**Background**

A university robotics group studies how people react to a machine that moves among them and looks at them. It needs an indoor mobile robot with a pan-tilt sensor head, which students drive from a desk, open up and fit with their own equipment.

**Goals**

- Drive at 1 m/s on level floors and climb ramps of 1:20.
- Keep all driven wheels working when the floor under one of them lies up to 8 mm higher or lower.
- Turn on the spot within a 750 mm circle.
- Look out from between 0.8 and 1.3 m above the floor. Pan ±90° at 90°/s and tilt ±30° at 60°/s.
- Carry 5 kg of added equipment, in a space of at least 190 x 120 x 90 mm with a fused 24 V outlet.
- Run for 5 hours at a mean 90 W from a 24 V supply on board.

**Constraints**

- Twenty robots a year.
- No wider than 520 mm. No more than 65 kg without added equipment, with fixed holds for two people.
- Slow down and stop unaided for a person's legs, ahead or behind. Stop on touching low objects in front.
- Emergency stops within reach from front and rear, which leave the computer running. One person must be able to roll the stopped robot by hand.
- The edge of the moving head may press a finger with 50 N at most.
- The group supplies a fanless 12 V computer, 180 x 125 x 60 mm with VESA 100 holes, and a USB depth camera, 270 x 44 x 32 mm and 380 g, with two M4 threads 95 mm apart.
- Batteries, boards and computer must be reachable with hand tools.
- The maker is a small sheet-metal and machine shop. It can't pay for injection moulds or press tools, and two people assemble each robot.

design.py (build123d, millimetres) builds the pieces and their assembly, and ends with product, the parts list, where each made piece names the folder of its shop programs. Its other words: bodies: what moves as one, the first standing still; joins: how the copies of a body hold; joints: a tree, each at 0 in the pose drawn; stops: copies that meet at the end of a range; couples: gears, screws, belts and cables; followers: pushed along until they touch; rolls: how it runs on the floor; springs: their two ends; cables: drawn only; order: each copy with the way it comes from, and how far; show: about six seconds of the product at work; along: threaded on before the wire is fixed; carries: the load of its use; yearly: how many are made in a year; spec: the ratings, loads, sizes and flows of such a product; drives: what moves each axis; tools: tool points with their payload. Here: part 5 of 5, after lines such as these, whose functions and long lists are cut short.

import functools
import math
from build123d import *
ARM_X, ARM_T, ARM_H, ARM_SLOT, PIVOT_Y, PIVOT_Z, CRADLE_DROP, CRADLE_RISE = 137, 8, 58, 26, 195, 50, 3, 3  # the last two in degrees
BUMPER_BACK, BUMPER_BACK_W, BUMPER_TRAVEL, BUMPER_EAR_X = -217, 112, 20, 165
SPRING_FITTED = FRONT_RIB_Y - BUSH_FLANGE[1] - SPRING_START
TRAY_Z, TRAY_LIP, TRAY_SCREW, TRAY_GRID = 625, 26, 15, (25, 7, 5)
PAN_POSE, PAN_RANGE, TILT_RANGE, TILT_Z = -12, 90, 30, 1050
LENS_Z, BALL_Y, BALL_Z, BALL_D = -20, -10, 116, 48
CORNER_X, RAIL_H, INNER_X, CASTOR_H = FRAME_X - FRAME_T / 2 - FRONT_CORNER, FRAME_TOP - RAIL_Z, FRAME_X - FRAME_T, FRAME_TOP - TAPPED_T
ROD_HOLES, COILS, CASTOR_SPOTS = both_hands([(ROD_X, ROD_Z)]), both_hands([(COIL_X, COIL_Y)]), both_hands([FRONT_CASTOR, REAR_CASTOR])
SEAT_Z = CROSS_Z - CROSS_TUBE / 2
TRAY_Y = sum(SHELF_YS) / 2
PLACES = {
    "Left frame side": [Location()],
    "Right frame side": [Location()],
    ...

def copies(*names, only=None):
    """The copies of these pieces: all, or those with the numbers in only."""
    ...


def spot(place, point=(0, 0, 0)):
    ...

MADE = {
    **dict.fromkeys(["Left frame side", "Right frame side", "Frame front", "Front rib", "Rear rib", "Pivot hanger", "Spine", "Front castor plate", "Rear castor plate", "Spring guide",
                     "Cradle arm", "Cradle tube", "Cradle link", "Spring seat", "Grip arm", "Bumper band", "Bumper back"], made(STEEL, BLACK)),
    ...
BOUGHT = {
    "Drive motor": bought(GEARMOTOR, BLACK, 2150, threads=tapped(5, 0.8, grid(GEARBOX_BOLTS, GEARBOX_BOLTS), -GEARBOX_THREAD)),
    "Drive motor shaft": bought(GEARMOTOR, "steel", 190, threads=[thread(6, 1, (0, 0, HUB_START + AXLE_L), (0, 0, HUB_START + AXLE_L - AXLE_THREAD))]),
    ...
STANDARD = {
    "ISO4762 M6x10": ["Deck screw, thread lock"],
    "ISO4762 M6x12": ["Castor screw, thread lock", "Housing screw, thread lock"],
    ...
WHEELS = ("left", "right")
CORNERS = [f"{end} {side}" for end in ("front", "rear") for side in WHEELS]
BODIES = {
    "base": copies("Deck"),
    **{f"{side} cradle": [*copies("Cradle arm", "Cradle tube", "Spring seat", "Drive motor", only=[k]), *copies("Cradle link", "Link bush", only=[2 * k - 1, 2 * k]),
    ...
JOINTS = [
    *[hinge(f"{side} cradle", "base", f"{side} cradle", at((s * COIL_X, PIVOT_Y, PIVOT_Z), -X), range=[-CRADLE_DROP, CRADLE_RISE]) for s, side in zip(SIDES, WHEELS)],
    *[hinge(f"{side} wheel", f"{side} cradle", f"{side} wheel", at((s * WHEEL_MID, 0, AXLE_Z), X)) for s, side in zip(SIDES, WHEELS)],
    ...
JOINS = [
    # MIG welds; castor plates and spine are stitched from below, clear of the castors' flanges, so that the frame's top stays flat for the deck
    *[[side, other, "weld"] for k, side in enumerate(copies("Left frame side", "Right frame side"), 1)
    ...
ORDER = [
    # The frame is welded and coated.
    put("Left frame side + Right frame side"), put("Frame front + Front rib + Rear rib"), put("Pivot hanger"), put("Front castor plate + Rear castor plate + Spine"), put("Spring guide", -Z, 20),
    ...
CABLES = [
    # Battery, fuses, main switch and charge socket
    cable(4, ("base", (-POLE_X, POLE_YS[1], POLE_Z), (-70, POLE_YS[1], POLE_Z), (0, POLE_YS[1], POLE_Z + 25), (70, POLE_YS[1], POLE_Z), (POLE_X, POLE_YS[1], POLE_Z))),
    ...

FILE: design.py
product = {
    "name": "Indoor research mobile robot with pan-tilt sensor head",
    "yearly": 20,
    "pieces": {**{name: {"folder": name.lower().replace(" ", "_"), **piece} for name, piece in MADE.items()}, **BOUGHT,
               **{name: {"bought": size} for size, names in STANDARD.items() for name in names}},
    "bodies": BODIES,
    "joins": JOINS,
    "joints": JOINTS,
    "stops": [{"joint": "bumper", "at": 0, "between": ["Rod clip-1", "Bumper bush-1"]}, {"joint": "bumper", "at": BUMPER_TRAVEL, "between": ["Bumper plate-1", "Left frame side-1"]},
              *[{"joint": f"{side} cradle", "at": end, "between": [f"Spring seat-{k}", f"Stop ring-{n}"]}
                for k, side in enumerate(WHEELS, 1) for end, n in ((CRADLE_RISE, k), (-CRADLE_DROP, k + 2))]],
    "couples": [{"follows": f"{axis} motor", "drive": axis, "between": [f"Small pulley-{k}", f"Large pulley-{k}"], "belt": f"Belt-{k}"} for k, axis in enumerate(("pan", "tilt"), 1)],
    "followers": [{"joint": f"{side} plunger", "between": [f"Switch plunger-{k}", "Bumper back-1"], "toward": -1} for k, side in enumerate(WHEELS, 1)],
    "springs": [*[{"copy": f"Bumper spring-{k}", "from": ["bumper", spot(seat)], "to": ["base", spot(seat, (0, 0, SPRING_FITTED))]} for k, seat in enumerate(PLACES["Bumper spring"], 1)],
                *[{"copy": f"Cradle spring-{k}", "from": [f"{side} cradle", [*p, SEAT_Z]], "to": ["base", [*p, CASTOR_H]]} for k, (side, p) in enumerate(zip(WHEELS, COILS), 1)]],
    "rolls": {"along": [0, -1, 0], "wheels": [["left wheel", "Tyre-1"], ["right wheel", "Tyre-2"], *[[f"{end} castor wheel", f"Castor wheel-{k}"] for k, end in enumerate(CORNERS, 1)]]},
    "drives": [
        # 0.3 N m and 25:1 at 74%; 3200 rpm gives 1 m/s, and the driver's 9.5 A limit the peak
        *[{"joint": f"{side} wheel", "by": copies("Drive motor", "Drive motor shaft", only=[k]), "rated": 5.5, "peak": 10, "speed": 764, "brake": True} for k, side in enumerate(WHEELS, 1)],
        # 0.3 N m at the drivers' 0.9 A, 5:1 at 80%, and the belt at 3:1
        {"joint": "pan", "by": copies("Head motor", "Head motor shaft", only=[1]), "rated": 2, "peak": 3.5, "speed": 90},
        {"joint": "tilt", "by": copies("Head motor", "Head motor shaft", only=[2]), "rated": 2.5, "peak": 3.5, "speed": 60},
    ],
    "tools": [{"on": "Payload tray-1", "at": [0, TRAY_Y, TRAY_Z], "payload_kg": 5}],
    "carries": [{"on": ["Payload tray-1"], "newtons": 50}],
    "cables": CABLES,
    "order": ORDER,
    "show": [
        {"move": {"roll": 600, "pan": -PAN_POSE}, "seconds": 1.5},
        {"light": True, "seconds": 0.3},
        {"move": {"pan": 85, "tilt": 22}, "seconds": 1.1},
        {"move": {"pan": -60, "tilt": -25}, "seconds": 1.7},
        {"move": {"roll": 0, "pan": 0, "tilt": 0}, "seconds": 1.5},
    ],
    "spec": {"grams": 55000, "volts": 24, "watts": 90, "run_hours": 5, "size": [None, None, TILT_Z + BALL_Z + BALL_D / 2]},
}
